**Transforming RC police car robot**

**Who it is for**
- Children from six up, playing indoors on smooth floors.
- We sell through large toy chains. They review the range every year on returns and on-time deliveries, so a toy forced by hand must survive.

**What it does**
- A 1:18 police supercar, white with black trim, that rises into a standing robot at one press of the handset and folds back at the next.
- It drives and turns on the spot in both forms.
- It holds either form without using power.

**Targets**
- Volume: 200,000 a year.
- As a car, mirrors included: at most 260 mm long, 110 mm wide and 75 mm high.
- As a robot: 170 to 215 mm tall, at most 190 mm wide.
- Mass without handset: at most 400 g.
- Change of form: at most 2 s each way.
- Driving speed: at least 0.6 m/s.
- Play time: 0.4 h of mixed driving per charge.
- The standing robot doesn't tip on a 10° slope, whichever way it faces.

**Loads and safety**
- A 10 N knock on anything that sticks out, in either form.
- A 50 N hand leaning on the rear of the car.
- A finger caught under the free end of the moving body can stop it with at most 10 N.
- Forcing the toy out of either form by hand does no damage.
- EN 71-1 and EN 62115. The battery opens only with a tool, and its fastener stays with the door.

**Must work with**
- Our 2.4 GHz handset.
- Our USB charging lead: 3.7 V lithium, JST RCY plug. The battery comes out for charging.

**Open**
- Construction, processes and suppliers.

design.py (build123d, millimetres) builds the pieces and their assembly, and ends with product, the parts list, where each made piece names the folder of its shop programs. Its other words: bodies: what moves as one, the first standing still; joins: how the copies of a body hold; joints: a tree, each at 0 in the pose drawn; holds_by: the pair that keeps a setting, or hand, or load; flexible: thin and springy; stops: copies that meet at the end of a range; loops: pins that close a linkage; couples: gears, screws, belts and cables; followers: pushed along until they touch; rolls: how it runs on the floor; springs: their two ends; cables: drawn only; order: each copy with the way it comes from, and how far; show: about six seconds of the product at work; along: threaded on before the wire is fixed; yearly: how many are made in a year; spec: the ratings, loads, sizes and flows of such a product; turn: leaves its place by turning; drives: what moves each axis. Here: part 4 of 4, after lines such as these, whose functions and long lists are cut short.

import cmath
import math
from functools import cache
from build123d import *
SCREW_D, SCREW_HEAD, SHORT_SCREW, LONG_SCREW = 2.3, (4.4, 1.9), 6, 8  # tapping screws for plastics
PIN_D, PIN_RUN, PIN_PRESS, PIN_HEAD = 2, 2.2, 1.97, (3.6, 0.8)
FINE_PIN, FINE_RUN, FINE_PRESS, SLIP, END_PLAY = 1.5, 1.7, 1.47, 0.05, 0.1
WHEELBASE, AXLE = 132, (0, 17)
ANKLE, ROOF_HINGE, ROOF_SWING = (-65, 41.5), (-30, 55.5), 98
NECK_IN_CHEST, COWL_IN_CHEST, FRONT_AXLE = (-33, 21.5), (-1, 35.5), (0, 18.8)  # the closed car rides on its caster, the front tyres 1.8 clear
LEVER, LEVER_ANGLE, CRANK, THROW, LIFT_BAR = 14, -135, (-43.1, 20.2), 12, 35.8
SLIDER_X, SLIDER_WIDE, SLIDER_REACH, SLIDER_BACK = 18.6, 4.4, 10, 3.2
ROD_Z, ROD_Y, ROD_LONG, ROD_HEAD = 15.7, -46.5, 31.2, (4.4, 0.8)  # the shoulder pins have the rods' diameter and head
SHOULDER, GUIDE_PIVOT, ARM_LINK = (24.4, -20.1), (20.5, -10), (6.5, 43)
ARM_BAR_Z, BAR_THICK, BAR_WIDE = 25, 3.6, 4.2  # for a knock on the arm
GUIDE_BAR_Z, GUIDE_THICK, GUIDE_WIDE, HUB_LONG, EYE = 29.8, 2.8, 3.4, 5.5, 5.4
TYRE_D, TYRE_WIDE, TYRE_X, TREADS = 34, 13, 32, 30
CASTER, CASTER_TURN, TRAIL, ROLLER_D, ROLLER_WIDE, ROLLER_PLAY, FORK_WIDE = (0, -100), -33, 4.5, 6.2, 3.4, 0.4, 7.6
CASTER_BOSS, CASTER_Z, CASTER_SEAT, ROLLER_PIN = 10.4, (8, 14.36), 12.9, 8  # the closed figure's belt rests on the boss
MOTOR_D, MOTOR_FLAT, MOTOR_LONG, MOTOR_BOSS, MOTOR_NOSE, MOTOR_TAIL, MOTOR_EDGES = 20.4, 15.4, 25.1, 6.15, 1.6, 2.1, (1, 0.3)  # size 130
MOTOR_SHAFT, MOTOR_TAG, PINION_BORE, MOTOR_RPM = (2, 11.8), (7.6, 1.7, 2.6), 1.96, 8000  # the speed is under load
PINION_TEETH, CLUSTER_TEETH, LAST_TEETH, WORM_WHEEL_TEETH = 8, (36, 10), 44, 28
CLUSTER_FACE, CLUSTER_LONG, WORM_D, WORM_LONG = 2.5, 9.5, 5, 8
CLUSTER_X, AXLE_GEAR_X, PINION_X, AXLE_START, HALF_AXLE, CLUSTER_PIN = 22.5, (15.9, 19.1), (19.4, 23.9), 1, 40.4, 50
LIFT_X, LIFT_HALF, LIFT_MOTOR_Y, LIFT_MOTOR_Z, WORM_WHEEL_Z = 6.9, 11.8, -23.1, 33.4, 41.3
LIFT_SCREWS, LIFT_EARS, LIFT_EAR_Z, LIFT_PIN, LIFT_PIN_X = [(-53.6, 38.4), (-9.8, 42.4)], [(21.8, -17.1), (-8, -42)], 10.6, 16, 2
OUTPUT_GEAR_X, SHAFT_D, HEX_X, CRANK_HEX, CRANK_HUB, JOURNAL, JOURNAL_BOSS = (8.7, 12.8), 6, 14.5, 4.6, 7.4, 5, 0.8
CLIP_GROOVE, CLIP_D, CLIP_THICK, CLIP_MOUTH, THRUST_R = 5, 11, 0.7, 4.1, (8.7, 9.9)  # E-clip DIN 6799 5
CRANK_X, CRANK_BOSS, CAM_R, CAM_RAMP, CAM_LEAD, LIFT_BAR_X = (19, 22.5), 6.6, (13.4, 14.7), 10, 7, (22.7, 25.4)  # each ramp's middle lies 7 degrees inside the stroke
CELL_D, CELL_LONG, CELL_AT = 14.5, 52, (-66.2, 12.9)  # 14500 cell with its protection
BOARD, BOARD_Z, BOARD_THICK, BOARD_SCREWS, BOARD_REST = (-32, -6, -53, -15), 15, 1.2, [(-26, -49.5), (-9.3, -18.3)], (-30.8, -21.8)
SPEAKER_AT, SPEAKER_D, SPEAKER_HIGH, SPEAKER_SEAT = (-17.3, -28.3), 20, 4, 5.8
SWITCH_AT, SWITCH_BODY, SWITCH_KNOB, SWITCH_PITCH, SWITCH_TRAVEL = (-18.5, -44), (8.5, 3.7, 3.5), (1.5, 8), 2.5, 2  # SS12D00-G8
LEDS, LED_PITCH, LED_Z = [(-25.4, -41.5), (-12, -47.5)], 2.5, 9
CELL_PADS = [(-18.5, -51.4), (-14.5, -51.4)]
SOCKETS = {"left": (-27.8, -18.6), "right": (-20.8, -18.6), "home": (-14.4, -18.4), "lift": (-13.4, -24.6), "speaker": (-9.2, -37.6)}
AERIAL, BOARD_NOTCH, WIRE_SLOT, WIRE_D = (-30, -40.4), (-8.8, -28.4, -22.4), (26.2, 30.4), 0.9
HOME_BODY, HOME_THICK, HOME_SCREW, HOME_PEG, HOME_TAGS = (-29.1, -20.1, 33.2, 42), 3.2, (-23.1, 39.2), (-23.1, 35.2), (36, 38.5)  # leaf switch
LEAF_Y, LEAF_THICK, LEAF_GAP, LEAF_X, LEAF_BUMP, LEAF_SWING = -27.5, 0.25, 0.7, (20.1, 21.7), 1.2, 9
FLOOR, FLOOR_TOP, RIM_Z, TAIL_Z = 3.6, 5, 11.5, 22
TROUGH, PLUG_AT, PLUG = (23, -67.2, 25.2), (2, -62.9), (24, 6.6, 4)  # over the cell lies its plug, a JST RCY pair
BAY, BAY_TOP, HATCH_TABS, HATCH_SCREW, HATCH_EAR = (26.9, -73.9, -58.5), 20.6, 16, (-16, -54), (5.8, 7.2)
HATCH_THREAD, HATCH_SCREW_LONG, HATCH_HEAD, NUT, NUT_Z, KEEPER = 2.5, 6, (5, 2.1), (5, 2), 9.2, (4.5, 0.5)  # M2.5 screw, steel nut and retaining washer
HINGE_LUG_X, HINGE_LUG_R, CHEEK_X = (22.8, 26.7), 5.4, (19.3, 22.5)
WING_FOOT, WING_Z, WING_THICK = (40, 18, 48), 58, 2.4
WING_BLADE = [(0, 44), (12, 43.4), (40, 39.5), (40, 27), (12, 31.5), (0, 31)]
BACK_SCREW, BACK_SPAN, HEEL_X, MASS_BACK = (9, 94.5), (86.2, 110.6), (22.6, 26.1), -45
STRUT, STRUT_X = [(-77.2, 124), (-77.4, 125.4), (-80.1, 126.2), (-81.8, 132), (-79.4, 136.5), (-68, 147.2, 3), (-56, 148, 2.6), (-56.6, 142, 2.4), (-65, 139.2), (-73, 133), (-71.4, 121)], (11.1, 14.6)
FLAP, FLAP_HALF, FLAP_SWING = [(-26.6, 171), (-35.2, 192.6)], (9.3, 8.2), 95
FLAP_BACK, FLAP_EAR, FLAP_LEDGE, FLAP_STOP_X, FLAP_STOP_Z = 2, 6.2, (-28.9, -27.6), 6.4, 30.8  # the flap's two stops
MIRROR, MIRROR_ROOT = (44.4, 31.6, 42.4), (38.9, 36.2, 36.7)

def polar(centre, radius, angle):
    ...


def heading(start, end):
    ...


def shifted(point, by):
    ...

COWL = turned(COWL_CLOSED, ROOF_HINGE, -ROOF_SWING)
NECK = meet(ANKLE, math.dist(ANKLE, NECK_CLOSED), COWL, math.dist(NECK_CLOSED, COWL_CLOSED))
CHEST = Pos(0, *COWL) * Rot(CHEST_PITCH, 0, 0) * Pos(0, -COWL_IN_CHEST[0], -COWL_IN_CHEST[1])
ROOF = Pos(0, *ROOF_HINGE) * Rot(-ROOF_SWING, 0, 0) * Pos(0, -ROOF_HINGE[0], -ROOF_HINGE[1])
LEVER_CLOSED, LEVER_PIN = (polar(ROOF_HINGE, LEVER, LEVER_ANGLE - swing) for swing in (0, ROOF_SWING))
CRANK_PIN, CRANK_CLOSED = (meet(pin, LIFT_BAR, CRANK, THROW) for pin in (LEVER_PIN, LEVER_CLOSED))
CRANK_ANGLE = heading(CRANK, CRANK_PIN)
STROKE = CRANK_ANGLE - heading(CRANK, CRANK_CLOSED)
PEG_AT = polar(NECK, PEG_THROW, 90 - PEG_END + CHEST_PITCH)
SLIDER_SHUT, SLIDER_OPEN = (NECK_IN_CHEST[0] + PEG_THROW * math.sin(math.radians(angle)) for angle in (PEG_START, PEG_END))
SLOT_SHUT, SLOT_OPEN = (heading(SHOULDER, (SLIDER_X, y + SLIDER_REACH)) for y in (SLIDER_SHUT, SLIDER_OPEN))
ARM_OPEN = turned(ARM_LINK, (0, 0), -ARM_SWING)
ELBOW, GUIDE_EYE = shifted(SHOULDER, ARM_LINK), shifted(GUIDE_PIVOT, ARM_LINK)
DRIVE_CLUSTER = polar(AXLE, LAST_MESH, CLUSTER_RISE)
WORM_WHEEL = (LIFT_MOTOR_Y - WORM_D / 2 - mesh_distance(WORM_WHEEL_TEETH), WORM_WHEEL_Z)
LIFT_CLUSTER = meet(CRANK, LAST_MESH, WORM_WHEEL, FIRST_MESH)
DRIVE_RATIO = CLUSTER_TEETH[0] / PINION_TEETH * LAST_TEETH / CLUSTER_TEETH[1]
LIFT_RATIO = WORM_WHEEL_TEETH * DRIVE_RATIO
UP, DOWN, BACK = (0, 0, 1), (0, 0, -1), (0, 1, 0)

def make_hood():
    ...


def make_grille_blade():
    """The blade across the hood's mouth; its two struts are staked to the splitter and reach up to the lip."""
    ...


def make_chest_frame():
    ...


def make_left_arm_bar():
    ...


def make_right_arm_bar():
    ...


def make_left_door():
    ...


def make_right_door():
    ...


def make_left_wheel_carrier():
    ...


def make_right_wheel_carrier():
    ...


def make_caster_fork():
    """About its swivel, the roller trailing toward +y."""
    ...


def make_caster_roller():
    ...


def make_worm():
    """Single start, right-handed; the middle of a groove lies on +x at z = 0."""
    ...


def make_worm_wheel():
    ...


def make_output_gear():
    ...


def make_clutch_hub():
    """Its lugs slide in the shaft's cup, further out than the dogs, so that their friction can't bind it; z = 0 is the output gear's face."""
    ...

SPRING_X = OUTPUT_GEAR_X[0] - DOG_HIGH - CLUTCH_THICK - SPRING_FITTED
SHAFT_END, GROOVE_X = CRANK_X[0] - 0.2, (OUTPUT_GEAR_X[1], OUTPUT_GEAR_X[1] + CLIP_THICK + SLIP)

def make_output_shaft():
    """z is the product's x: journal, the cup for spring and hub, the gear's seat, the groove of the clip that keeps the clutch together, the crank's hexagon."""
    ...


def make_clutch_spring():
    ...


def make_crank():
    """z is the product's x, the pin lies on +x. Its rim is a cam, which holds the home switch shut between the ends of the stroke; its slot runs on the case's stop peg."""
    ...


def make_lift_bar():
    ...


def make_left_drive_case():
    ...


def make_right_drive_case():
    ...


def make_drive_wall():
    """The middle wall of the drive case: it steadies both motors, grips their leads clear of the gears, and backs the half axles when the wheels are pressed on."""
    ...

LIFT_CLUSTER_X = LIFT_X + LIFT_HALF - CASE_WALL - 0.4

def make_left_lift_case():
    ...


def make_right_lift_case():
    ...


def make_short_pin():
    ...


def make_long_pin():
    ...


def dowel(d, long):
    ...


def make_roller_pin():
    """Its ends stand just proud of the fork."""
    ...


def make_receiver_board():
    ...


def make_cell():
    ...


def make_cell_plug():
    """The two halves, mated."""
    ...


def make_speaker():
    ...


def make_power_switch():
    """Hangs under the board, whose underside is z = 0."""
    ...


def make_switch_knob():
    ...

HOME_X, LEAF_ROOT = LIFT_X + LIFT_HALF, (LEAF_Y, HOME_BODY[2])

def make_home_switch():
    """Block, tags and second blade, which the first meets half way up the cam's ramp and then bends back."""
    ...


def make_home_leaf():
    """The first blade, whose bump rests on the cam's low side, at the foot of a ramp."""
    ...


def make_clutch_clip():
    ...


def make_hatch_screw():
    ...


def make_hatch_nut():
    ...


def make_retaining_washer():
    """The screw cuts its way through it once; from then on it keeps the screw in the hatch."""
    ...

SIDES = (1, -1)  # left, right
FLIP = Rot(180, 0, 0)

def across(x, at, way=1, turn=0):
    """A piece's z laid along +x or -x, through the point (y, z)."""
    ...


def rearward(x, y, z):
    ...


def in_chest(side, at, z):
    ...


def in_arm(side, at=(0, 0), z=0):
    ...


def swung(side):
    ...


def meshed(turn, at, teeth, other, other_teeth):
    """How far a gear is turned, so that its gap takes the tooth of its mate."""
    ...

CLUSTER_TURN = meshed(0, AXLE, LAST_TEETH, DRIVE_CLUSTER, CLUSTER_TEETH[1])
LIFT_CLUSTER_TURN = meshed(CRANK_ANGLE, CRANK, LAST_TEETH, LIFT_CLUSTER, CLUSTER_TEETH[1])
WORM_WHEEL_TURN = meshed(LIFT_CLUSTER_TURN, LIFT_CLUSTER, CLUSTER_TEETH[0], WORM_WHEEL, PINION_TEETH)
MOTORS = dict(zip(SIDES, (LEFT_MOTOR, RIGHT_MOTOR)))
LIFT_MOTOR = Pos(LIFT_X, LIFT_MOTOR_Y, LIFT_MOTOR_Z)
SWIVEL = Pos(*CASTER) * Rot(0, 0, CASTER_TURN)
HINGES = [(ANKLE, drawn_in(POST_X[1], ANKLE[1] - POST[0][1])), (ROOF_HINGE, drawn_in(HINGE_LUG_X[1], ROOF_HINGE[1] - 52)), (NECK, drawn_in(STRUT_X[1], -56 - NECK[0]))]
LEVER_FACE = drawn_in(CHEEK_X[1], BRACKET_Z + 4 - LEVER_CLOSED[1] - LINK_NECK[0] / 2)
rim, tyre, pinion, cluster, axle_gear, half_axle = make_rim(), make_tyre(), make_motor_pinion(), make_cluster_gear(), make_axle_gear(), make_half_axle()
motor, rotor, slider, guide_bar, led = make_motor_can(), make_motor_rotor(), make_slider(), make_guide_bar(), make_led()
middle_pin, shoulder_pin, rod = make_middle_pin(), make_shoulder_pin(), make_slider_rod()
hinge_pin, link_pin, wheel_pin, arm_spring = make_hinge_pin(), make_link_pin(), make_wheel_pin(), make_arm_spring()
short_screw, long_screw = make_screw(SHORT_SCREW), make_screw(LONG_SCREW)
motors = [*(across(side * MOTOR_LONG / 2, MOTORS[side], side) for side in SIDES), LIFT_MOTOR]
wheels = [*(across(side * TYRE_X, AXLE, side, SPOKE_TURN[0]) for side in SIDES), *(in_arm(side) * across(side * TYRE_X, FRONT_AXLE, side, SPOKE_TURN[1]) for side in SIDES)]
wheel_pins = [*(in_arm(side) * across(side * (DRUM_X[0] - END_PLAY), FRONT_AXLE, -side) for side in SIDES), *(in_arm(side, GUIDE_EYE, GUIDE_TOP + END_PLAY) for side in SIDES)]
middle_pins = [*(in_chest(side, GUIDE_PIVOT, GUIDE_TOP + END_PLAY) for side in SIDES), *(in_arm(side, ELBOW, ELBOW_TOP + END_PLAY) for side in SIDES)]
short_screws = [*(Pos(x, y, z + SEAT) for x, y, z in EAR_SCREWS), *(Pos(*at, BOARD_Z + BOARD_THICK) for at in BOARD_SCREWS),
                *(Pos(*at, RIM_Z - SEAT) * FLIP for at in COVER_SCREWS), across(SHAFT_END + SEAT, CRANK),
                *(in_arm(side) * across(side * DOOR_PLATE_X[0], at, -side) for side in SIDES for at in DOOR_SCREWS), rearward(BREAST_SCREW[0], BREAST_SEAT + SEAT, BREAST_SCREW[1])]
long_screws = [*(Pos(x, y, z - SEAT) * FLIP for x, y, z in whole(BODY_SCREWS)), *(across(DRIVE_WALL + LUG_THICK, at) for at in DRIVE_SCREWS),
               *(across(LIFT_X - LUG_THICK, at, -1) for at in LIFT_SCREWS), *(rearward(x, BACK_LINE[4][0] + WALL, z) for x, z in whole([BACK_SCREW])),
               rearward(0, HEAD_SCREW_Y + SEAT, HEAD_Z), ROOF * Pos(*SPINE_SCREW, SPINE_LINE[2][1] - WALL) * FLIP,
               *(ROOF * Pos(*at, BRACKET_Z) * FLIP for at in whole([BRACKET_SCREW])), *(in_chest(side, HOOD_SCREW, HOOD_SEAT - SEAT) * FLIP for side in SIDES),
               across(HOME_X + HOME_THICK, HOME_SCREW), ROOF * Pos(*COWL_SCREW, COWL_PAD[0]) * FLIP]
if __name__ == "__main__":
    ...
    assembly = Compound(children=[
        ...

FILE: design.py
        CHEST * make_hood(),  # Hood-1
        CHEST * make_grille_blade(),  # Grille blade-1
        CHEST * make_chest_frame(),  # Chest frame-1
        *[in_chest(side, (SLIDER_X, SLIDER_OPEN), 0) * slider for side in SIDES],  # Slider
        *[CHEST * rearward(side * SLIDER_X, ROD_Y + ROD_LONG, ROD_Z) * rod for side in SIDES],  # Slider rod
        *[CHEST * rearward(side * SLIDER_X, SLIDER_OPEN + SLIDER_BACK, ROD_Z) * arm_spring for side in SIDES],  # Arm spring
        swung(1) * make_left_arm_bar(),  # Left arm bar-1
        swung(-1) * make_right_arm_bar(),  # Right arm bar-1
        *[in_chest(side, GUIDE_PIVOT, 0) * Rot(0, 0, heading((0, 0), (side * ARM_OPEN[0], ARM_OPEN[1]))) * guide_bar for side in SIDES],  # Guide bar
        in_arm(1) * make_left_door(),  # Left door-1
        in_arm(-1) * make_right_door(),  # Right door-1
        in_arm(1) * make_left_wheel_carrier(),  # Left wheel carrier-1
        in_arm(-1) * make_right_wheel_carrier(),  # Right wheel carrier-1
        *[place * rim for place in wheels],  # Rim
        *[place * tyre for place in wheels],  # Tyre
        SWIVEL * make_caster_fork(),  # Caster fork-1
        SWIVEL * across(0, (TRAIL, ROLLER_D / 2)) * make_caster_roller(),  # Caster roller-1
        SWIVEL * across(-ROLLER_PIN / 2, (TRAIL, ROLLER_D / 2)) * make_roller_pin(),  # Roller pin-1
        Location() * make_left_drive_case(),  # Left drive case-1
        Location() * make_right_drive_case(),  # Right drive case-1
        Location() * make_drive_wall(),  # Drive wall-1
        Location() * make_left_lift_case(),  # Left lift case-1
        Location() * make_right_lift_case(),  # Right lift case-1
        *[place * motor for place in motors],  # Motor
        *[place * rotor for place in motors],  # Rotor
        *[across(side * PINION_X[0], MOTORS[side], side, meshed(CLUSTER_TURN, DRIVE_CLUSTER, CLUSTER_TEETH[0], MOTORS[side], PINION_TEETH)) * pinion for side in SIDES],  # Motor pinion
        *[place * cluster for place in (*(across(side * CLUSTER_X, DRIVE_CLUSTER, -side, CLUSTER_TURN) for side in SIDES), across(LIFT_CLUSTER_X, LIFT_CLUSTER, -1, LIFT_CLUSTER_TURN))],  # Cluster gear
        *[across(side * AXLE_GEAR_X[0], AXLE, side) * axle_gear for side in SIDES],  # Axle gear
        *[across(side * AXLE_START, AXLE, side) * half_axle for side in SIDES],  # Half axle
        across(-CLUSTER_PIN / 2, DRIVE_CLUSTER) * dowel(PIN_D, CLUSTER_PIN),  # Drive cluster pin-1
        across(LIFT_PIN_X, LIFT_CLUSTER) * dowel(PIN_D, LIFT_PIN),  # Lift cluster pin-1
        across(LIFT_PIN_X, WORM_WHEEL) * dowel(FINE_PIN, LIFT_PIN),  # Worm wheel pin-1
        Pos(LIFT_X, LIFT_MOTOR_Y, WORM_WHEEL_Z) * Rot(0, 0, -90 - WORM_WHEEL_TEETH * WORM_WHEEL_TURN) * make_worm(),  # Worm-1
        across(LIFT_X - CLUSTER_FACE / 2, WORM_WHEEL, 1, WORM_WHEEL_TURN) * make_worm_wheel(),  # Worm wheel-1
        across(OUTPUT_GEAR_X[0], CRANK, 1, CRANK_ANGLE) * make_output_gear(),  # Output gear-1
        across(OUTPUT_GEAR_X[0], CRANK, 1, CRANK_ANGLE) * make_clutch_hub(),  # Clutch hub-1
        across(SPRING_X, CRANK) * make_clutch_spring(),  # Clutch spring-1
        across(GROOVE_X[0], CRANK, 1, 90) * make_clutch_clip(),  # Clutch clip-1
        across(0, CRANK, 1, CRANK_ANGLE) * make_output_shaft(),  # Output shaft-1
        across(0, CRANK, 1, CRANK_ANGLE) * make_crank(),  # Crank-1
        across(LIFT_BAR_X[0], CRANK_PIN, 1, heading(CRANK_PIN, LEVER_PIN)) * make_lift_bar(),  # Lift bar-1
        Pos(0, 0, BOARD_Z) * make_receiver_board(),  # Receiver board-1
        across(0, CELL_AT) * make_cell(),  # Cell-1
        Pos(*PLUG_AT, CELL_AT[1] + CELL_D / 2) * make_cell_plug(),  # Cell plug-1
        Pos(*SPEAKER_AT, SPEAKER_SEAT) * make_speaker(),  # Speaker-1
        Pos(*SWITCH_AT, BOARD_Z) * make_power_switch(),  # Power switch-1
        Pos(SWITCH_AT[0] + SWITCH_TRAVEL / 2, SWITCH_AT[1], BOARD_Z) * make_switch_knob(),  # Switch knob-1
        *[Pos(*at, LED_Z) * FLIP * Rot(0, 0, 90) * led for at in LEDS],  # LED
        Location() * make_home_switch(),  # Home switch-1
        Location() * make_home_leaf(),  # Home leaf-1
        Pos(*CASTER, CASTER_SEAT + END_PLAY) * make_short_pin(),  # Short pin-1
        *[place * middle_pin for place in middle_pins],  # Middle pin
        *[in_chest(side, SHOULDER, ARM_BAR_Z + HUB_LONG + END_PLAY) * shoulder_pin for side in SIDES],  # Shoulder pin
        *[place * wheel_pin for place in wheel_pins],  # Wheel pin
        *[across(side * x, at, -side) * hinge_pin for at, x in HINGES for side in SIDES],  # Hinge pin
        *[across(x, at) * link_pin for at, x in ((CRANK_PIN, CRANK_X[1]), (LEVER_PIN, LEVER_FACE))],  # Link pin
        across(STRUT_X[1] + END_PLAY, COWL) * make_long_pin(),  # Long pin-1
        Pos(*HATCH_SCREW, HATCH_EAR[0]) * FLIP * make_hatch_screw(),  # Hatch screw-1
        Pos(*HATCH_SCREW, HATCH_EAR[1]) * make_retaining_washer(),  # Retaining washer-1
        Pos(*HATCH_SCREW, NUT_Z) * Rot(0, 0, 30) * make_hatch_nut(),  # Hatch nut-1
        *[place * short_screw for place in short_screws],  # Short screw
        *[place * long_screw for place in long_screws],  # Long screw
    ])

# ================================================================ product
def made(name, material, finish):
    return {name: {"folder": name.lower().replace(" ", "_"), "material": material, "finish": finish} | ({"set": True} if name in STAKED else {})}


def copies(name, *numbers):
    return [f"{name}-{number}" for number in numbers]


def place(where, *point):
    return list((where * Pos(*point)).position)


def way(where, *direction):
    return list((where * Pos(*direction)).position - where.position)


def hinge(name, on, moves, at, axis=(1, 0, 0), **words):
    return {"name": name, "type": "hinge", "on": on, "moves": moves, "at": list(at), "axis": list(axis), **words}


def put(names, direction=UP, travel=60):
    return {"put": [names] if isinstance(names, str) else names, "from": list(direction), "travel": travel}


def swing_in(name, *path):
    return {"put": [name], "path": [list(move) for move in path]}


def lead(colour, *points):
    ways = [(Vector(b) - Vector(a)).normalized() for a, b in zip([points[0], *points[:-1]], [*points[1:], points[-1]])]
    return {"d": WIRE_D, "finish": f"{colour} plastic", "through": [["base", list(point), list(direction)] for point, direction in zip(points, ways)]}


def plug(socket, dx, dy):
    """The last two points of a lead that comes down into a socket of the board."""
    return [(*shifted(SOCKETS[socket], (dx, dy)), BOARD_Z + BOARD_THICK + high) for high in (9.5, 0.5)]


WHITE, BLACK, ACETAL = ("ABS", "white plastic"), ("ABS", "black plastic"), ("acetal (POM)", "#f0ead8 plastic")
MATERIALS = {
    WHITE: ["Rear body", "Roof", "Roof spine", "Hood", "Grille blade", "Head flap", "Left door", "Right door", "Left wheel carrier", "Right wheel carrier"],
    BLACK: ["Chassis", "Battery hatch", "Base cover", "Wing", "Figure", "Back cover", "Head", "Roof bracket", "Chest frame",
            "Left drive case", "Right drive case", "Drive wall", "Left lift case", "Right lift case"],
    ("ABS", "silver paint"): ["Breastplate", "Belt", "Left leg guard", "Right leg guard"],
    ("ABS", "chrome"): ["Rim"],  # aluminium laid on in vacuum, under lacquer
    ("TPE", "black rubber"): ["Tyre"],
    ("acetal (POM)", "white plastic"): ["Caster fork", "Caster roller", "Lift bar"],
    ("acetal (POM)", "black plastic"): ["Slider"],
    ("acetal (POM) GF25", "black plastic"): ["Left arm bar", "Right arm bar", "Guide bar"],
    ACETAL: ["Motor pinion", "Cluster gear", "Axle gear", "Worm", "Worm wheel", "Output gear", "Clutch hub", "Output shaft", "Crank"],
    ("cold-heading steel 23MnB4, hardened", "nickel"): ["Middle pin", "Shoulder pin"],
    ("cold-heading steel C10C", "nickel"): ["Short pin", "Wheel pin", "Long pin", "Hinge pin", "Link pin", "Slider rod", "Roller pin", "Half axle"],
    ("spring steel", "steel"): ["Clutch spring", "Arm spring"],
    ("FR4", "green"): ["Receiver board"]}
STAKED = {"Wing": "Rear body", "Belt": "Figure", "Left leg guard": "Figure", "Right leg guard": "Figure", "Grille blade": "Chest frame", "Chassis": "Hatch nut"}
MOTOR = "DC motor size 130, 3.7 V 11000 rpm, 1.3 A stalled, with knurled shaft, 100 nF capacitor, PTC thermistor and leads"
SLIDE_SWITCH, LEAF_SWITCH = "slide switch SS12D00-G8, 50 V 0.5 A", "leaf switch, normally open, 16 V 0.5 A"
LEFT, RIGHT, FRONT = (1, 0, 0), (-1, 0, 0), (0, -1, 0)
CHEST_UP, CHEST_DOWN, CHEST_BACK, ROOF_DOWN = way(CHEST, *UP), way(CHEST, *DOWN), way(CHEST, *BACK), way(ROOF, *DOWN)
KNOCK, HAND = 10, 50  # newtons
PLUG_Z = CELL_AT[1] + (CELL_D + PLUG[2]) / 2
HANDS = [(1, "left", 1), (-1, "right", 2)]  # side, its name, the number of its copies
WHEEL_RPM, LIFT_RPM = (round(MOTOR_RPM / ratio) for ratio in (DRIVE_RATIO, LIFT_RATIO))

product = {
    "name": "Transforming radio-controlled police car robot, 1:18",
    "yearly": 200000,
    "pieces": {
        **{name: piece for kind, names in MATERIALS.items() for each in names for name, piece in made(each, *kind).items()},
        "Motor": {"bought": MOTOR, "material": "steel", "finish": "zinc steel", "grams": 12},
        "Rotor": {"bought": MOTOR, "material": "steel", "finish": "steel", "grams": 5},
        "Cell": {"bought": "Li-ion cell 14500, 3.7 V 500 mAh, with protection board, PTC thermistor and lead", "finish": "blue plastic", "grams": 19},
        "Cell plug": {"bought": "JST RCY plug pair, 3 A, with a 60 mm lead to the board", "finish": "red plastic", "grams": 0.8},
        "Speaker": {"bought": "speaker 20 mm, 32 ohm 0.5 W, with leads", "finish": "black plastic", "grams": 3},
        "Power switch": {"bought": SLIDE_SWITCH, "finish": "steel", "grams": 0.4},
        "Switch knob": {"bought": SLIDE_SWITCH, "finish": "black plastic", "grams": 0.1},
        "Home switch": {"bought": LEAF_SWITCH, "finish": "black plastic", "grams": 0.4},
        "Home leaf": {"bought": LEAF_SWITCH, "material": "phosphor bronze", "finish": "phosphor bronze", "grams": 0.05, "flexible": True},
        "LED": {"bought": "LED 3 mm, 20 mA", "finish": "clear", "grams": 0.15},
        "Short screw": {"bought": f"TAPPING {SCREW_D}x{SHORT_SCREW}"},
        "Long screw": {"bought": f"TAPPING {SCREW_D}x{LONG_SCREW}"},
        "Hatch screw": {"bought": f"ISO7045 M{HATCH_THREAD}x{HATCH_SCREW_LONG}"},
        "Hatch nut": {"bought": f"ISO4032 M{HATCH_THREAD}"},
        "Retaining washer": {"bought": f"retaining washer for M{HATCH_THREAD} screws, nylon, {KEEPER[0]} x {KEEPER[1]}", "material": "PA6", "finish": "white plastic", "grams": 0.01},
        "Clutch clip": {"bought": f"DIN6799 {CLIP_GROOVE}"},
        "Drive cluster pin": {"bought": f"ISO2338 {PIN_D}x{CLUSTER_PIN}"},
        "Lift cluster pin": {"bought": f"ISO2338 {PIN_D}x{LIFT_PIN}"},
        "Worm wheel pin": {"bought": f"ISO2338 {FINE_PIN}x{LIFT_PIN}"}},
    "bodies": {
        "base": ["Chassis-1"],
        "lift rotor": ["Rotor-3", "Worm-1"], "worm wheel": ["Worm wheel-1"], "lift cluster": ["Cluster gear-3"],
        # the output gear is free on its shaft and drives it only through the clutch, which slips when forced; one body here
        "crank": ["Output gear-1", "Clutch hub-1", "Clutch spring-1", "Clutch clip-1", "Output shaft-1", "Crank-1", "Short screw-12", "Link pin-1"],
        "lift bar": ["Lift bar-1"],
        "roof": ["Roof-1", "Roof spine-1", "Roof bracket-1", "Link pin-2", *copies("Long screw", 12, 13, 14, 18)],
        "figure": ["Figure-1", "Back cover-1", "Breastplate-1", "Belt-1", "Left leg guard-1", "Right leg guard-1", "Short screw-17", *copies("Long screw", 9, 10), *copies("Hinge pin", 5, 6)],
        "chest": ["Chest frame-1", "Hood-1", "Grille blade-1", *copies("Long screw", 15, 16), *copies("Slider rod", 1, 2), *copies("Arm spring", 1, 2), "Long pin-1", *copies("Shoulder pin", 1, 2), *copies("Middle pin", 1, 2)],
        "head": ["Head flap-1", "Head-1", "Long screw-11"],
        **{f"{hand} {body}": members for _, hand, n in HANDS for body, members in {
            "rear wheel": [f"Half axle-{n}", f"Axle gear-{n}", f"Rim-{n}", f"Tyre-{n}"], "cluster": [f"Cluster gear-{n}"], "rotor": [f"Rotor-{n}", f"Motor pinion-{n}"],
            "slider": [f"Slider-{n}"], "arm bar": [f"{hand.title()} arm bar-1"], "guide bar": [f"Guide bar-{n}"],
            "arm": [f"{hand.title()} wheel carrier-1", f"{hand.title()} door-1", *copies("Short screw", 11 + 2 * n, 12 + 2 * n), f"Middle pin-{2 + n}", f"Wheel pin-{2 + n}"],
            "front wheel": [f"Rim-{2 + n}", f"Tyre-{2 + n}", f"Wheel pin-{n}"]}.items()},
        "caster": ["Caster fork-1", "Short pin-1", "Roller pin-1"], "roller": ["Caster roller-1"], "knob": ["Switch knob-1"], "leaf": ["Home leaf-1"]},
    # every press fit is a knurled pin or shaft in a moulded bore; the knurls aren't drawn
    "joins": [
        *([a, b, "press"] for a, b in [
            ("Worm-1", "Rotor-3"), ("Link pin-1", "Crank-1"), ("Link pin-2", "Roof bracket-1"), ("Short pin-1", "Caster fork-1"), ("Roller pin-1", "Caster fork-1"), ("Long pin-1", "Chest frame-1")]),
        *([f"{name}-1", f"{onto}-1", "stake"] for name, onto in STAKED.items()),
        *([a, b, "press"] for _, hand, n in HANDS for a, b in [
            (f"Motor pinion-{n}", f"Rotor-{n}"), (f"Axle gear-{n}", f"Half axle-{n}"), (f"Rim-{n}", f"Half axle-{n}"),
            (f"Wheel pin-{n}", f"Rim-{2 + n}"), (f"Hinge pin-{n}", "Base cover-1"), (f"Hinge pin-{2 + n}", "Rear body-1"), (f"Hinge pin-{4 + n}", "Figure-1"),
            *((pin, "Chest frame-1") for pin in (f"Slider rod-{n}", f"Shoulder pin-{n}", f"Middle pin-{n}")),
            *((pin, f"{hand.title()} wheel carrier-1") for pin in (f"Middle pin-{2 + n}", f"Wheel pin-{2 + n}"))]),
        *([f"Tyre-{n}", f"Rim-{n}", "snap"] for n in (1, 2, 3, 4)), ["Speaker-1", "Chassis-1", "glue"], *([name, "Receiver board-1", "solder"] for name in ("Power switch-1", "LED-1", "LED-2"))],
    "joints": [
        hinge("lift", "base", "crank", (CRANK_X[0], *CRANK), RIGHT, range=[0, STROKE]),
        hinge("lift cluster", "base", "lift cluster", (LIFT_CLUSTER_X, *LIFT_CLUSTER)),
        hinge("worm wheel", "base", "worm wheel", (LIFT_X, *WORM_WHEEL)),
        hinge("lift rotor", "base", "lift rotor", place(LIFT_MOTOR, 0, 0, 0), UP),
        hinge("crank pin", "crank", "lift bar", (sum(LIFT_BAR_X) / 2, *CRANK_PIN)),
        hinge("roof", "base", "roof", (sum(CHEEK_X) / 2, *ROOF_HINGE)),
        hinge("ankles", "base", "figure", (sum(HEEL_X) / 2, *ANKLE)),
        hinge("cowl", "roof", "chest", (sum(STRUT_X) / 2, *COWL)),
        hinge("head", "chest", "head", (0, *COWL), range=[-FLAP_BACK, FLAP_SWING]),
        *(joint for side, hand, _ in HANDS for joint in [
            hinge(f"{hand} wheel", "base", f"{hand} rear wheel", (side * TYRE_X, *AXLE)),
            hinge(f"{hand} cluster", "base", f"{hand} cluster", (side * CLUSTER_X, *DRIVE_CLUSTER)),
            hinge(f"{hand} rotor", "base", f"{hand} rotor", (side * MOTOR_LONG / 2, *MOTORS[side])),
            {"name": f"{hand} slider", "type": "slide", "on": "chest", "moves": f"{hand} slider", "at": place(in_chest(side, (SLIDER_X, SLIDER_OPEN), ROD_Z), 0, 0, 0), "axis": CHEST_BACK},
            hinge(f"{hand} shoulder", "chest", f"{hand} arm bar", in_chest(side, SHOULDER, ARM_BAR_Z + 1).position, CHEST_UP),
            hinge(f"{hand} guide", "chest", f"{hand} guide bar", in_chest(side, GUIDE_PIVOT, GUIDE_BAR_Z).position, CHEST_UP),
            hinge(f"{hand} elbow", f"{hand} arm bar", f"{hand} arm", in_arm(side, ELBOW, ARM_BAR_Z + 1).position, CHEST_UP),
            hinge(f"{hand} front wheel", f"{hand} arm", f"{hand} front wheel", place(in_arm(side), side * TYRE_X, *FRONT_AXLE))]),
        hinge("caster", "base", "caster", (*CASTER, CASTER_Z[0] + 1), UP),
        hinge("roller", "caster", "roller", place(SWIVEL, 0, TRAIL, ROLLER_D / 2), way(SWIVEL, *LEFT)),
        {"name": "power", "type": "slide", "on": "base", "moves": "knob", "at": [*SWITCH_AT, BOARD_Z - 2], "axis": list(RIGHT), "range": [0, SWITCH_TRAVEL], "holds_by": ["Power switch-1", "Switch knob-1"]},
        hinge("home", "base", "leaf", (sum(LEAF_X) / 2, *LEAF_ROOT), range=[-LEAF_SWING, LEAF_SWING], flexes="Home leaf-1")],
    # standing, the neck's struts meet the frame; closed, the belt lies on the caster's boss and the chest on the figure's back
    "stops": [{"joint": "lift", "at": 0, "between": ["Figure-1", "Chest frame-1"]}, {"joint": "lift", "at": STROKE, "between": ["Belt-1", "Chassis-1"]},
              *({"joint": "head", "at": at, "between": ["Head flap-1", "Chest frame-1"]} for at in (-FLAP_BACK, FLAP_SWING))],
    "springs": [{"copy": f"Arm spring-{n}", "from": ["chest", place(CHEST, side * SLIDER_X, ROD_Y + ROD_LONG, ROD_Z)],
                 "to": [f"{hand} slider", place(CHEST, side * SLIDER_X, SLIDER_OPEN + SLIDER_BACK, ROD_Z)]} for side, hand, n in HANDS],
    "loops": [
        {"between": ["lift bar", "roof"], "at": [sum(LIFT_BAR_X) / 2, *LEVER_PIN], "axis": list(LEFT)},
        {"between": ["figure", "chest"], "at": [sum(STRUT_X) / 2, *NECK], "axis": list(LEFT)},
        *(loop for side, hand, _ in HANDS for loop in [
            {"between": [f"{hand} slider", "figure"], "type": "slot", "at": [side * SLIDER_X, *PEG_AT], "axis": list(LEFT), "along": CHEST_UP},
            {"between": [f"{hand} arm bar", f"{hand} slider"], "type": "slot", "at": list(in_chest(side, (SLIDER_X, SLIDER_OPEN + SLIDER_REACH), ARM_BAR_Z + 1).position), "axis": CHEST_UP,
             "along": way(CHEST, side * math.cos(math.radians(SLOT_OPEN)), math.sin(math.radians(SLOT_OPEN)), 0)},
            {"between": [f"{hand} guide bar", f"{hand} arm"], "at": list(in_arm(side, GUIDE_EYE, GUIDE_BAR_Z).position), "axis": CHEST_UP}])],
    "couples": [
        {"follows": "lift cluster", "drive": "lift", "ratio": LAST_TEETH / CLUSTER_TEETH[1], "between": ["Cluster gear-3", "Output gear-1"]},
        {"follows": "worm wheel", "drive": "lift cluster", "ratio": -CLUSTER_TEETH[0] / PINION_TEETH, "between": ["Worm wheel-1", "Cluster gear-3"]},
        {"follows": "lift rotor", "drive": "worm wheel", "ratio": -WORM_WHEEL_TEETH, "between": ["Worm-1", "Worm wheel-1"]},
        *(couple for _, hand, n in HANDS for couple in [
            {"follows": f"{hand} cluster", "drive": f"{hand} wheel", "ratio": -LAST_TEETH / CLUSTER_TEETH[1], "between": [f"Cluster gear-{n}", f"Axle gear-{n}"]},
            {"follows": f"{hand} rotor", "drive": f"{hand} cluster", "ratio": -CLUSTER_TEETH[0] / PINION_TEETH, "between": [f"Motor pinion-{n}", f"Cluster gear-{n}"]}])],
    "followers": [{"joint": "head", "between": ["Head flap-1", "Roof spine-1"], "toward": 1}, {"joint": "home", "between": ["Home leaf-1", "Crank-1"], "toward": -1}],
    "rolls": {"along": list(FRONT), "wheels": [["left wheel", "Tyre-1"], ["right wheel", "Tyre-2"], ["roller", "Caster roller-1"]]},
    "drives": [*({"joint": f"{hand} wheel", "by": [f"Motor-{n}", f"Rotor-{n}"], "rated": 0.013, "peak": 0.045, "speed": WHEEL_RPM * 6} for _, hand, n in HANDS),
               {"joint": "lift", "by": ["Motor-3", "Rotor-3"], "rated": 0.15, "peak": 0.18, "speed": LIFT_RPM * 6}],
    # One 3.7 V rail from the protected cell, through its 3 A plug, leads soldered to the board, a resettable fuse (holds 1.5 A, trips at 3 A) and a 4 A transistor that the slide switch turns on.
    # It feeds three DRV8837 bridges (1.8 A each) for the left, right and lift motors (0.5 A running, 1.3 A stalled), the speaker's transistor and a 3.0 V regulator (50 mA) for the radio controller,
    # which reads the home switch and lights the two lamps. A full cell gives 2.3 A with both wheels stalled and 3 A with all three; the controller rests the wheels while the lift runs, and cuts the lift after 3 s.
    # The lift runs on for a moment past either edge of its cam, onto the crank's stop peg. A jammed motor is cut off by its own PTC.
    # Each pair ends in a keyed plug. Both halves of the cell's plug have a loop of lead beside the cell, so that the plug comes 30 mm out of the bay with it.
    # The drive motors' leads turn inward at their tags and are gripped by the middle wall. The last wire is the aerial, which stands free. The plugs in the board's sockets are left undrawn
    "cables": [
        *(wire for colour, n, pad in zip(("red", "black"), (-1, 1), CELL_PADS) for wire in [
            lead(colour, (25, *polar(CELL_AT, CELL_D / 2, 135 + 6 * n)), *((x, *polar(CELL_AT, CELL_D / 2 + 1, 135 + 5 * n)) for x in (20, 0, -12)), (-17.4 - n, -68.6 - n / 2, 20), (-19.6 - n, -65.4, 21.6),
                 (-16.6 - n / 2, PLUG_AT[1] + n, PLUG_Z), (PLUG_AT[0] - PLUG[0] / 2, PLUG_AT[1] + n, PLUG_Z)),
            lead(colour, (PLUG_AT[0] + PLUG[0] / 2, PLUG_AT[1] + n, PLUG_Z), (17, PLUG_AT[1] + n, PLUG_Z), (20.8 - n, -61.6 + n / 2, 20.6),
                 *((x, *polar(CELL_AT, CELL_D / 2 + 1, 45 + 4 * n)) for x in (16, 0, -9)), (pad[0] + 1.2, -59.4 + n / 2, 19.2), (pad[0], -54.6, 20), (*pad, BOARD_Z + BOARD_THICK))]),
        lead("red", (-13.4, 24.8, 15.8), (-13.3, 25, 11), (-11.6, 24.6, 6.8), (-8.6, 20, 5.65), (-6.2, 12, 6), (-5.4, 5.5, 7.5), (-5.4, 2.5, 8.1), (-5.4, -5.6, 9.8), (-5.4, -8.35, 13.5), (-5.4, -8.85, 16.5),
             (-5.4, -7.6, 23.4), (-6, -8.4, 28), (-11, -12.4, 29.8), (-19, -13.4, 29.8), *plug("left", 1, 0)),
        lead("black", (-13.4, 9.6, 12.4), (-12.4, 7, 11.6), (-7.4, 7.2, 9.4), (-3.4, 7.4, 7.5), (-3, 5.5, 7.5), (-3, 2.5, 8.1), (-3, -5.6, 9.8), (-3, -8.35, 13.5), (-3, -8.85, 16.5),
             (-3, -7.6, 23.4), (-4, -9, 27.4), (-11, -13, 28.2), (-20, -13.4, 28), *plug("left", -1, 0)),
        lead("red", (13.4, 24.8, 31.2), (13.4, 24.4, 36), (13.4, 20, 39.2), (13.2, 13, 39.4), (11, 8.4, 38), (6.2, 5, 34.5), (5.4, 2.65, 32.35), (5.4, 0.35, 30.45), (5.4, -6, 28.6), (3, -11, 30.4), (-3, -11.6, 32),
             (-12, -13, 32), *plug("right", 1, 0)),
        lead("black", (13.4, 9.6, 34.6), (12.4, 6.4, 33), (7.4, 6, 32.4), (3.6, 5.2, 33.6), (3, 2.65, 32.35), (3, 0.35, 30.45), (3, -6, 28.2), (0, -12, 29.4), (-12, -14.5, 30.8), *plug("right", -1, 0)),
        lead("red", (-0.9, -24.8, 7), (-4.2, -24.8, 8.4), (-7.1, -24.7, 13.1), (-7.2, -23.4, 19.5), (-5.5, -21.5, 25.7), (-9, -22.7, 28.8), *plug("lift", 1, 0)),
        lead("black", (14.3, -21.6, 5.9), (9, -22.6, 5.6), (2, -22.4, 5.7), (-3.6, -22.8, 7.4), (-6.2, -25.4, 11), (-7, -25.6, 16), (-5.8, -25.8, 26.1), (-10.3, -25.4, 29.4), *plug("lift", -1, 0)),
        *(lead(colour, (-9.6 + n, -28, SPEAKER_SEAT + 2), (-8.2 + n, -27.2, 12), (-7.5 + n, -27.2, 17), (-7.6 + n, -28.4, 25), (-8.6 + n / 2, -33 - n / 2, 28.8), *plug("speaker", 0, -n)) for colour, n in (("yellow", 0.7), ("white", -0.7))),
        *(lead(colour, (sum(LEAF_X) / 2, HOME_BODY[1] + 2, z), (19.9, -12.8 + n, z - 0.5), (14, -10.6 + n, 35.6), (0, -10.6 + n, 35.4), (-9, -12.6 + n, 33.6), *plug("home", -n, 0))
          for colour, n, z in zip(("blue", "green"), (0.7, -0.7), HOME_TAGS)),
        lead("white", (*AERIAL, BOARD_Z + BOARD_THICK), (*AERIAL, 26), (-29, -36, 36), (-27, -29, 43))],
    "order": [
        put("Chassis-1"), put("Speaker-1"), put("Hatch nut-1"),
        {"group": "caster", "steps": [put("Caster fork-1"), put("Caster roller-1", DOWN, 12), put("Roller pin-1", way(SWIVEL, *LEFT), 12)]},
        put("@caster", DOWN, 20), put("Short pin-1", UP, 20),
        {"group": "drive", "steps": [
            put("Right drive case-1"), put("Drive cluster pin-1", LEFT), put("Cluster gear-2", LEFT),
            *(step for side, hand, n in HANDS[::-1] for step in [
                {"group": f"{hand} motor", "steps": [put([f"Motor-{n}", f"Rotor-{n}"]), put(f"Motor pinion-{n}", (side, 0, 0), 10)]},
                {"group": f"{hand} axle", "steps": [put(f"Half axle-{n}"), put(f"Axle gear-{n}", (-side, 0, 0), 30)]}]),
            {"group": "motors", "steps": [put("Drive wall-1"), put("@left motor", LEFT, 40), put("@right motor", RIGHT, 40)]},
            *(put(name, LEFT, 80) for name in ("@right axle", "@motors", "@left axle", "Cluster gear-1", "Left drive case-1")), put(copies("Long screw", 5, 6), LEFT, 40)]},
        put("@drive"),

        {"group": "lift", "steps": [
            put("Right lift case-1"), put(["Lift cluster pin-1", "Worm wheel pin-1"], LEFT, 30),
            {"group": "lift motor", "steps": [put(["Motor-3", "Rotor-3"]), put("Worm-1", UP, 12)]},
            {"group": "clutch", "steps": [put("Output shaft-1"), *(put(name, LEFT, 30) for name in ("Clutch spring-1", "Clutch hub-1", "Output gear-1")), put("Clutch clip-1", DOWN, 15)]},
            *(put(name, LEFT, 40) for name in ("@lift motor", "@clutch", "Worm wheel-1", "Cluster gear-3", "Left lift case-1")),
            put(copies("Long screw", 7, 8), RIGHT, 30), {"group": "crank", "steps": [put("Crank-1"), put("Lift bar-1", LEFT, 20), put("Link pin-1", LEFT, 20)]},
            put("@crank", LEFT, 20), put("Short screw-12", LEFT, 20)]},
        put("@lift"), put(copies("Short screw", 1, 2, 3, 4, 5, 6)), put(["Home switch-1", "Home leaf-1"], LEFT, 30), put("Long screw-17", LEFT, 30),
        {"group": "board", "steps": [put("Receiver board-1"), put(["Power switch-1", "Switch knob-1"], DOWN, 10), put(copies("LED", 1, 2), DOWN, 15)]},
        put("@board"), put(copies("Short screw", 7, 8)), put("Cell plug-1", DOWN, 30),
        put("Base cover-1"), put(copies("Short screw", 9, 10, 11), DOWN, 20),
        *(step for side, hand, n in HANDS for step in [
            {"group": f"{hand} rear wheel", "steps": [put(f"Rim-{n}"), put(f"Tyre-{n}", (-side, 0, 0), 20)]}, put(f"@{hand} rear wheel", (side, 0, 0), 20)]),
        {"group": "rear body", "steps": [put("Rear body-1"), put("Wing-1", UP, 20)]}, put("@rear body", (0, 0.18, 1), 80), put(copies("Long screw", 1, 2, 3, 4), DOWN, 30),
        {"group": "figure", "steps": [put("Figure-1"), put(["Left leg guard-1", "Right leg guard-1"], FRONT, 30), put("Belt-1", FRONT, 30), put("Breastplate-1", FRONT, 30),
                                      put("Short screw-17", BACK, 30), put("Back cover-1", BACK, 30), put(copies("Long screw", 9, 10), BACK, 30)]},
        put("@figure", UP, 40), *(put(f"Hinge pin-{n}", (side, 0, 0), 30) for side, _, n in HANDS),
        {"group": "frame", "steps": [put("Chest frame-1"), put("Grille blade-1", CHEST_UP, 20)]}, swing_in("@frame", way(CHEST, 0, 0, 4), way(CHEST, 0, -70, 0)),
        *(step for side, hand, n in HANDS for step in [
            put(f"Hinge pin-{4 + n}", (side, 0, 0), 50), swing_in(f"Slider-{n}", way(CHEST, 0, 0, -21.4), (side * 40, 0, 0)),
            {"group": f"{hand} rod", "steps": [put(f"Slider rod-{n}"), put(f"Arm spring-{n}", way(CHEST, *FRONT), 35)]}, put(f"@{hand} rod", CHEST_BACK)]),
        *(step for side, hand, n in HANDS for step in [
            {"group": f"{hand} arm", "steps": [
                put(f"{hand.title()} wheel carrier-1"), put(f"{hand.title()} door-1", (side, 0, 0), 30), put(copies("Short screw", 11 + 2 * n, 12 + 2 * n), (-side, 0, 0), 30),
                {"group": f"{hand} front wheel", "steps": [put(f"Rim-{2 + n}"), put(f"Tyre-{2 + n}", (-side, 0, 0), 20)]}, put(f"@{hand} front wheel", (side, 0, 0), 30),
                put(f"Wheel pin-{n}", (-side, 0, 0), 30), *(put(name, CHEST_UP, 30) for name in (f"{hand.title()} arm bar-1", f"Middle pin-{2 + n}", f"Guide bar-{n}", f"Wheel pin-{2 + n}"))]},
            put(f"@{hand} arm", CHEST_UP), put([f"Shoulder pin-{n}", f"Middle pin-{n}"], CHEST_UP, 30)]),
        {"group": "roof", "steps": [put("Roof-1"), *(put(name, ROOF_DOWN, 40) for name in ("Roof spine-1", copies("Long screw", 12, 18), "Roof bracket-1", copies("Long screw", 13, 14)))]},
        swing_in("@roof", (0, 6, 8), (0, 30, 12), (0, 60, 0)), *(put(f"Hinge pin-{2 + n}", (side, 0, 0), 30) for side, _, n in HANDS), put("Link pin-2", LEFT, 30),
        {"group": "head", "steps": [put("Head flap-1"), put("Head-1", FRONT, 20), put("Long screw-11", BACK, 30)]},
        swing_in("@head", (0, -5, 4), (0, 0, 40)), swing_in("Long pin-1", (31, 0, 0), (0, 0, 40)), put("Hood-1", CHEST_UP), put(copies("Long screw", 15, 16), CHEST_DOWN, 20),
        put("Cell-1", DOWN, 30), put("Retaining washer-1", DOWN, 20),
        {"put": ["Battery hatch-1"], "turn": {"at": [0, BAY[1] - 0.7, FLOOR_TOP], "axis": list(LEFT), "angle": -25}, "path": [[0, 4, -2], [0, 0, -20]]}, put("Hatch screw-1", DOWN, 20)],
    "show": [{"move": {"lift": STROKE}, "seconds": 1.6}, {"move": {"roll": 160}, "seconds": 1.1}, {"move": {"lift": 0}, "seconds": 1.6}, {"light": True, "seconds": 0.6}, {"move": {"roll": 0}, "seconds": 1.1}],
    "spec": {"grams": 360, "volts": 3.7, "run_hours": 0.4, "use": "toy, vehicle",
             # a knock is three times the toy's weight, on whatever stands out; a hand leans on the base
             "loads": [{"on": "Left wheel carrier-1", "newtons": KNOCK, "way": list(DOWN)}, {"on": "Right wheel carrier-1", "newtons": KNOCK, "way": list(BACK)},
                       {"on": "Left door-1", "newtons": KNOCK, "way": list(DOWN), "at": place(in_arm(1), *MIRROR)}, {"on": "Head-1", "newtons": KNOCK, "way": list(DOWN)},
                       {"on": "Wing-1", "newtons": KNOCK, "way": list(DOWN), "at": [0, WING_BLADE[1][1] - 6, WING_Z]}, {"on": "Rear body-1", "newtons": HAND, "way": list(DOWN)}]}}
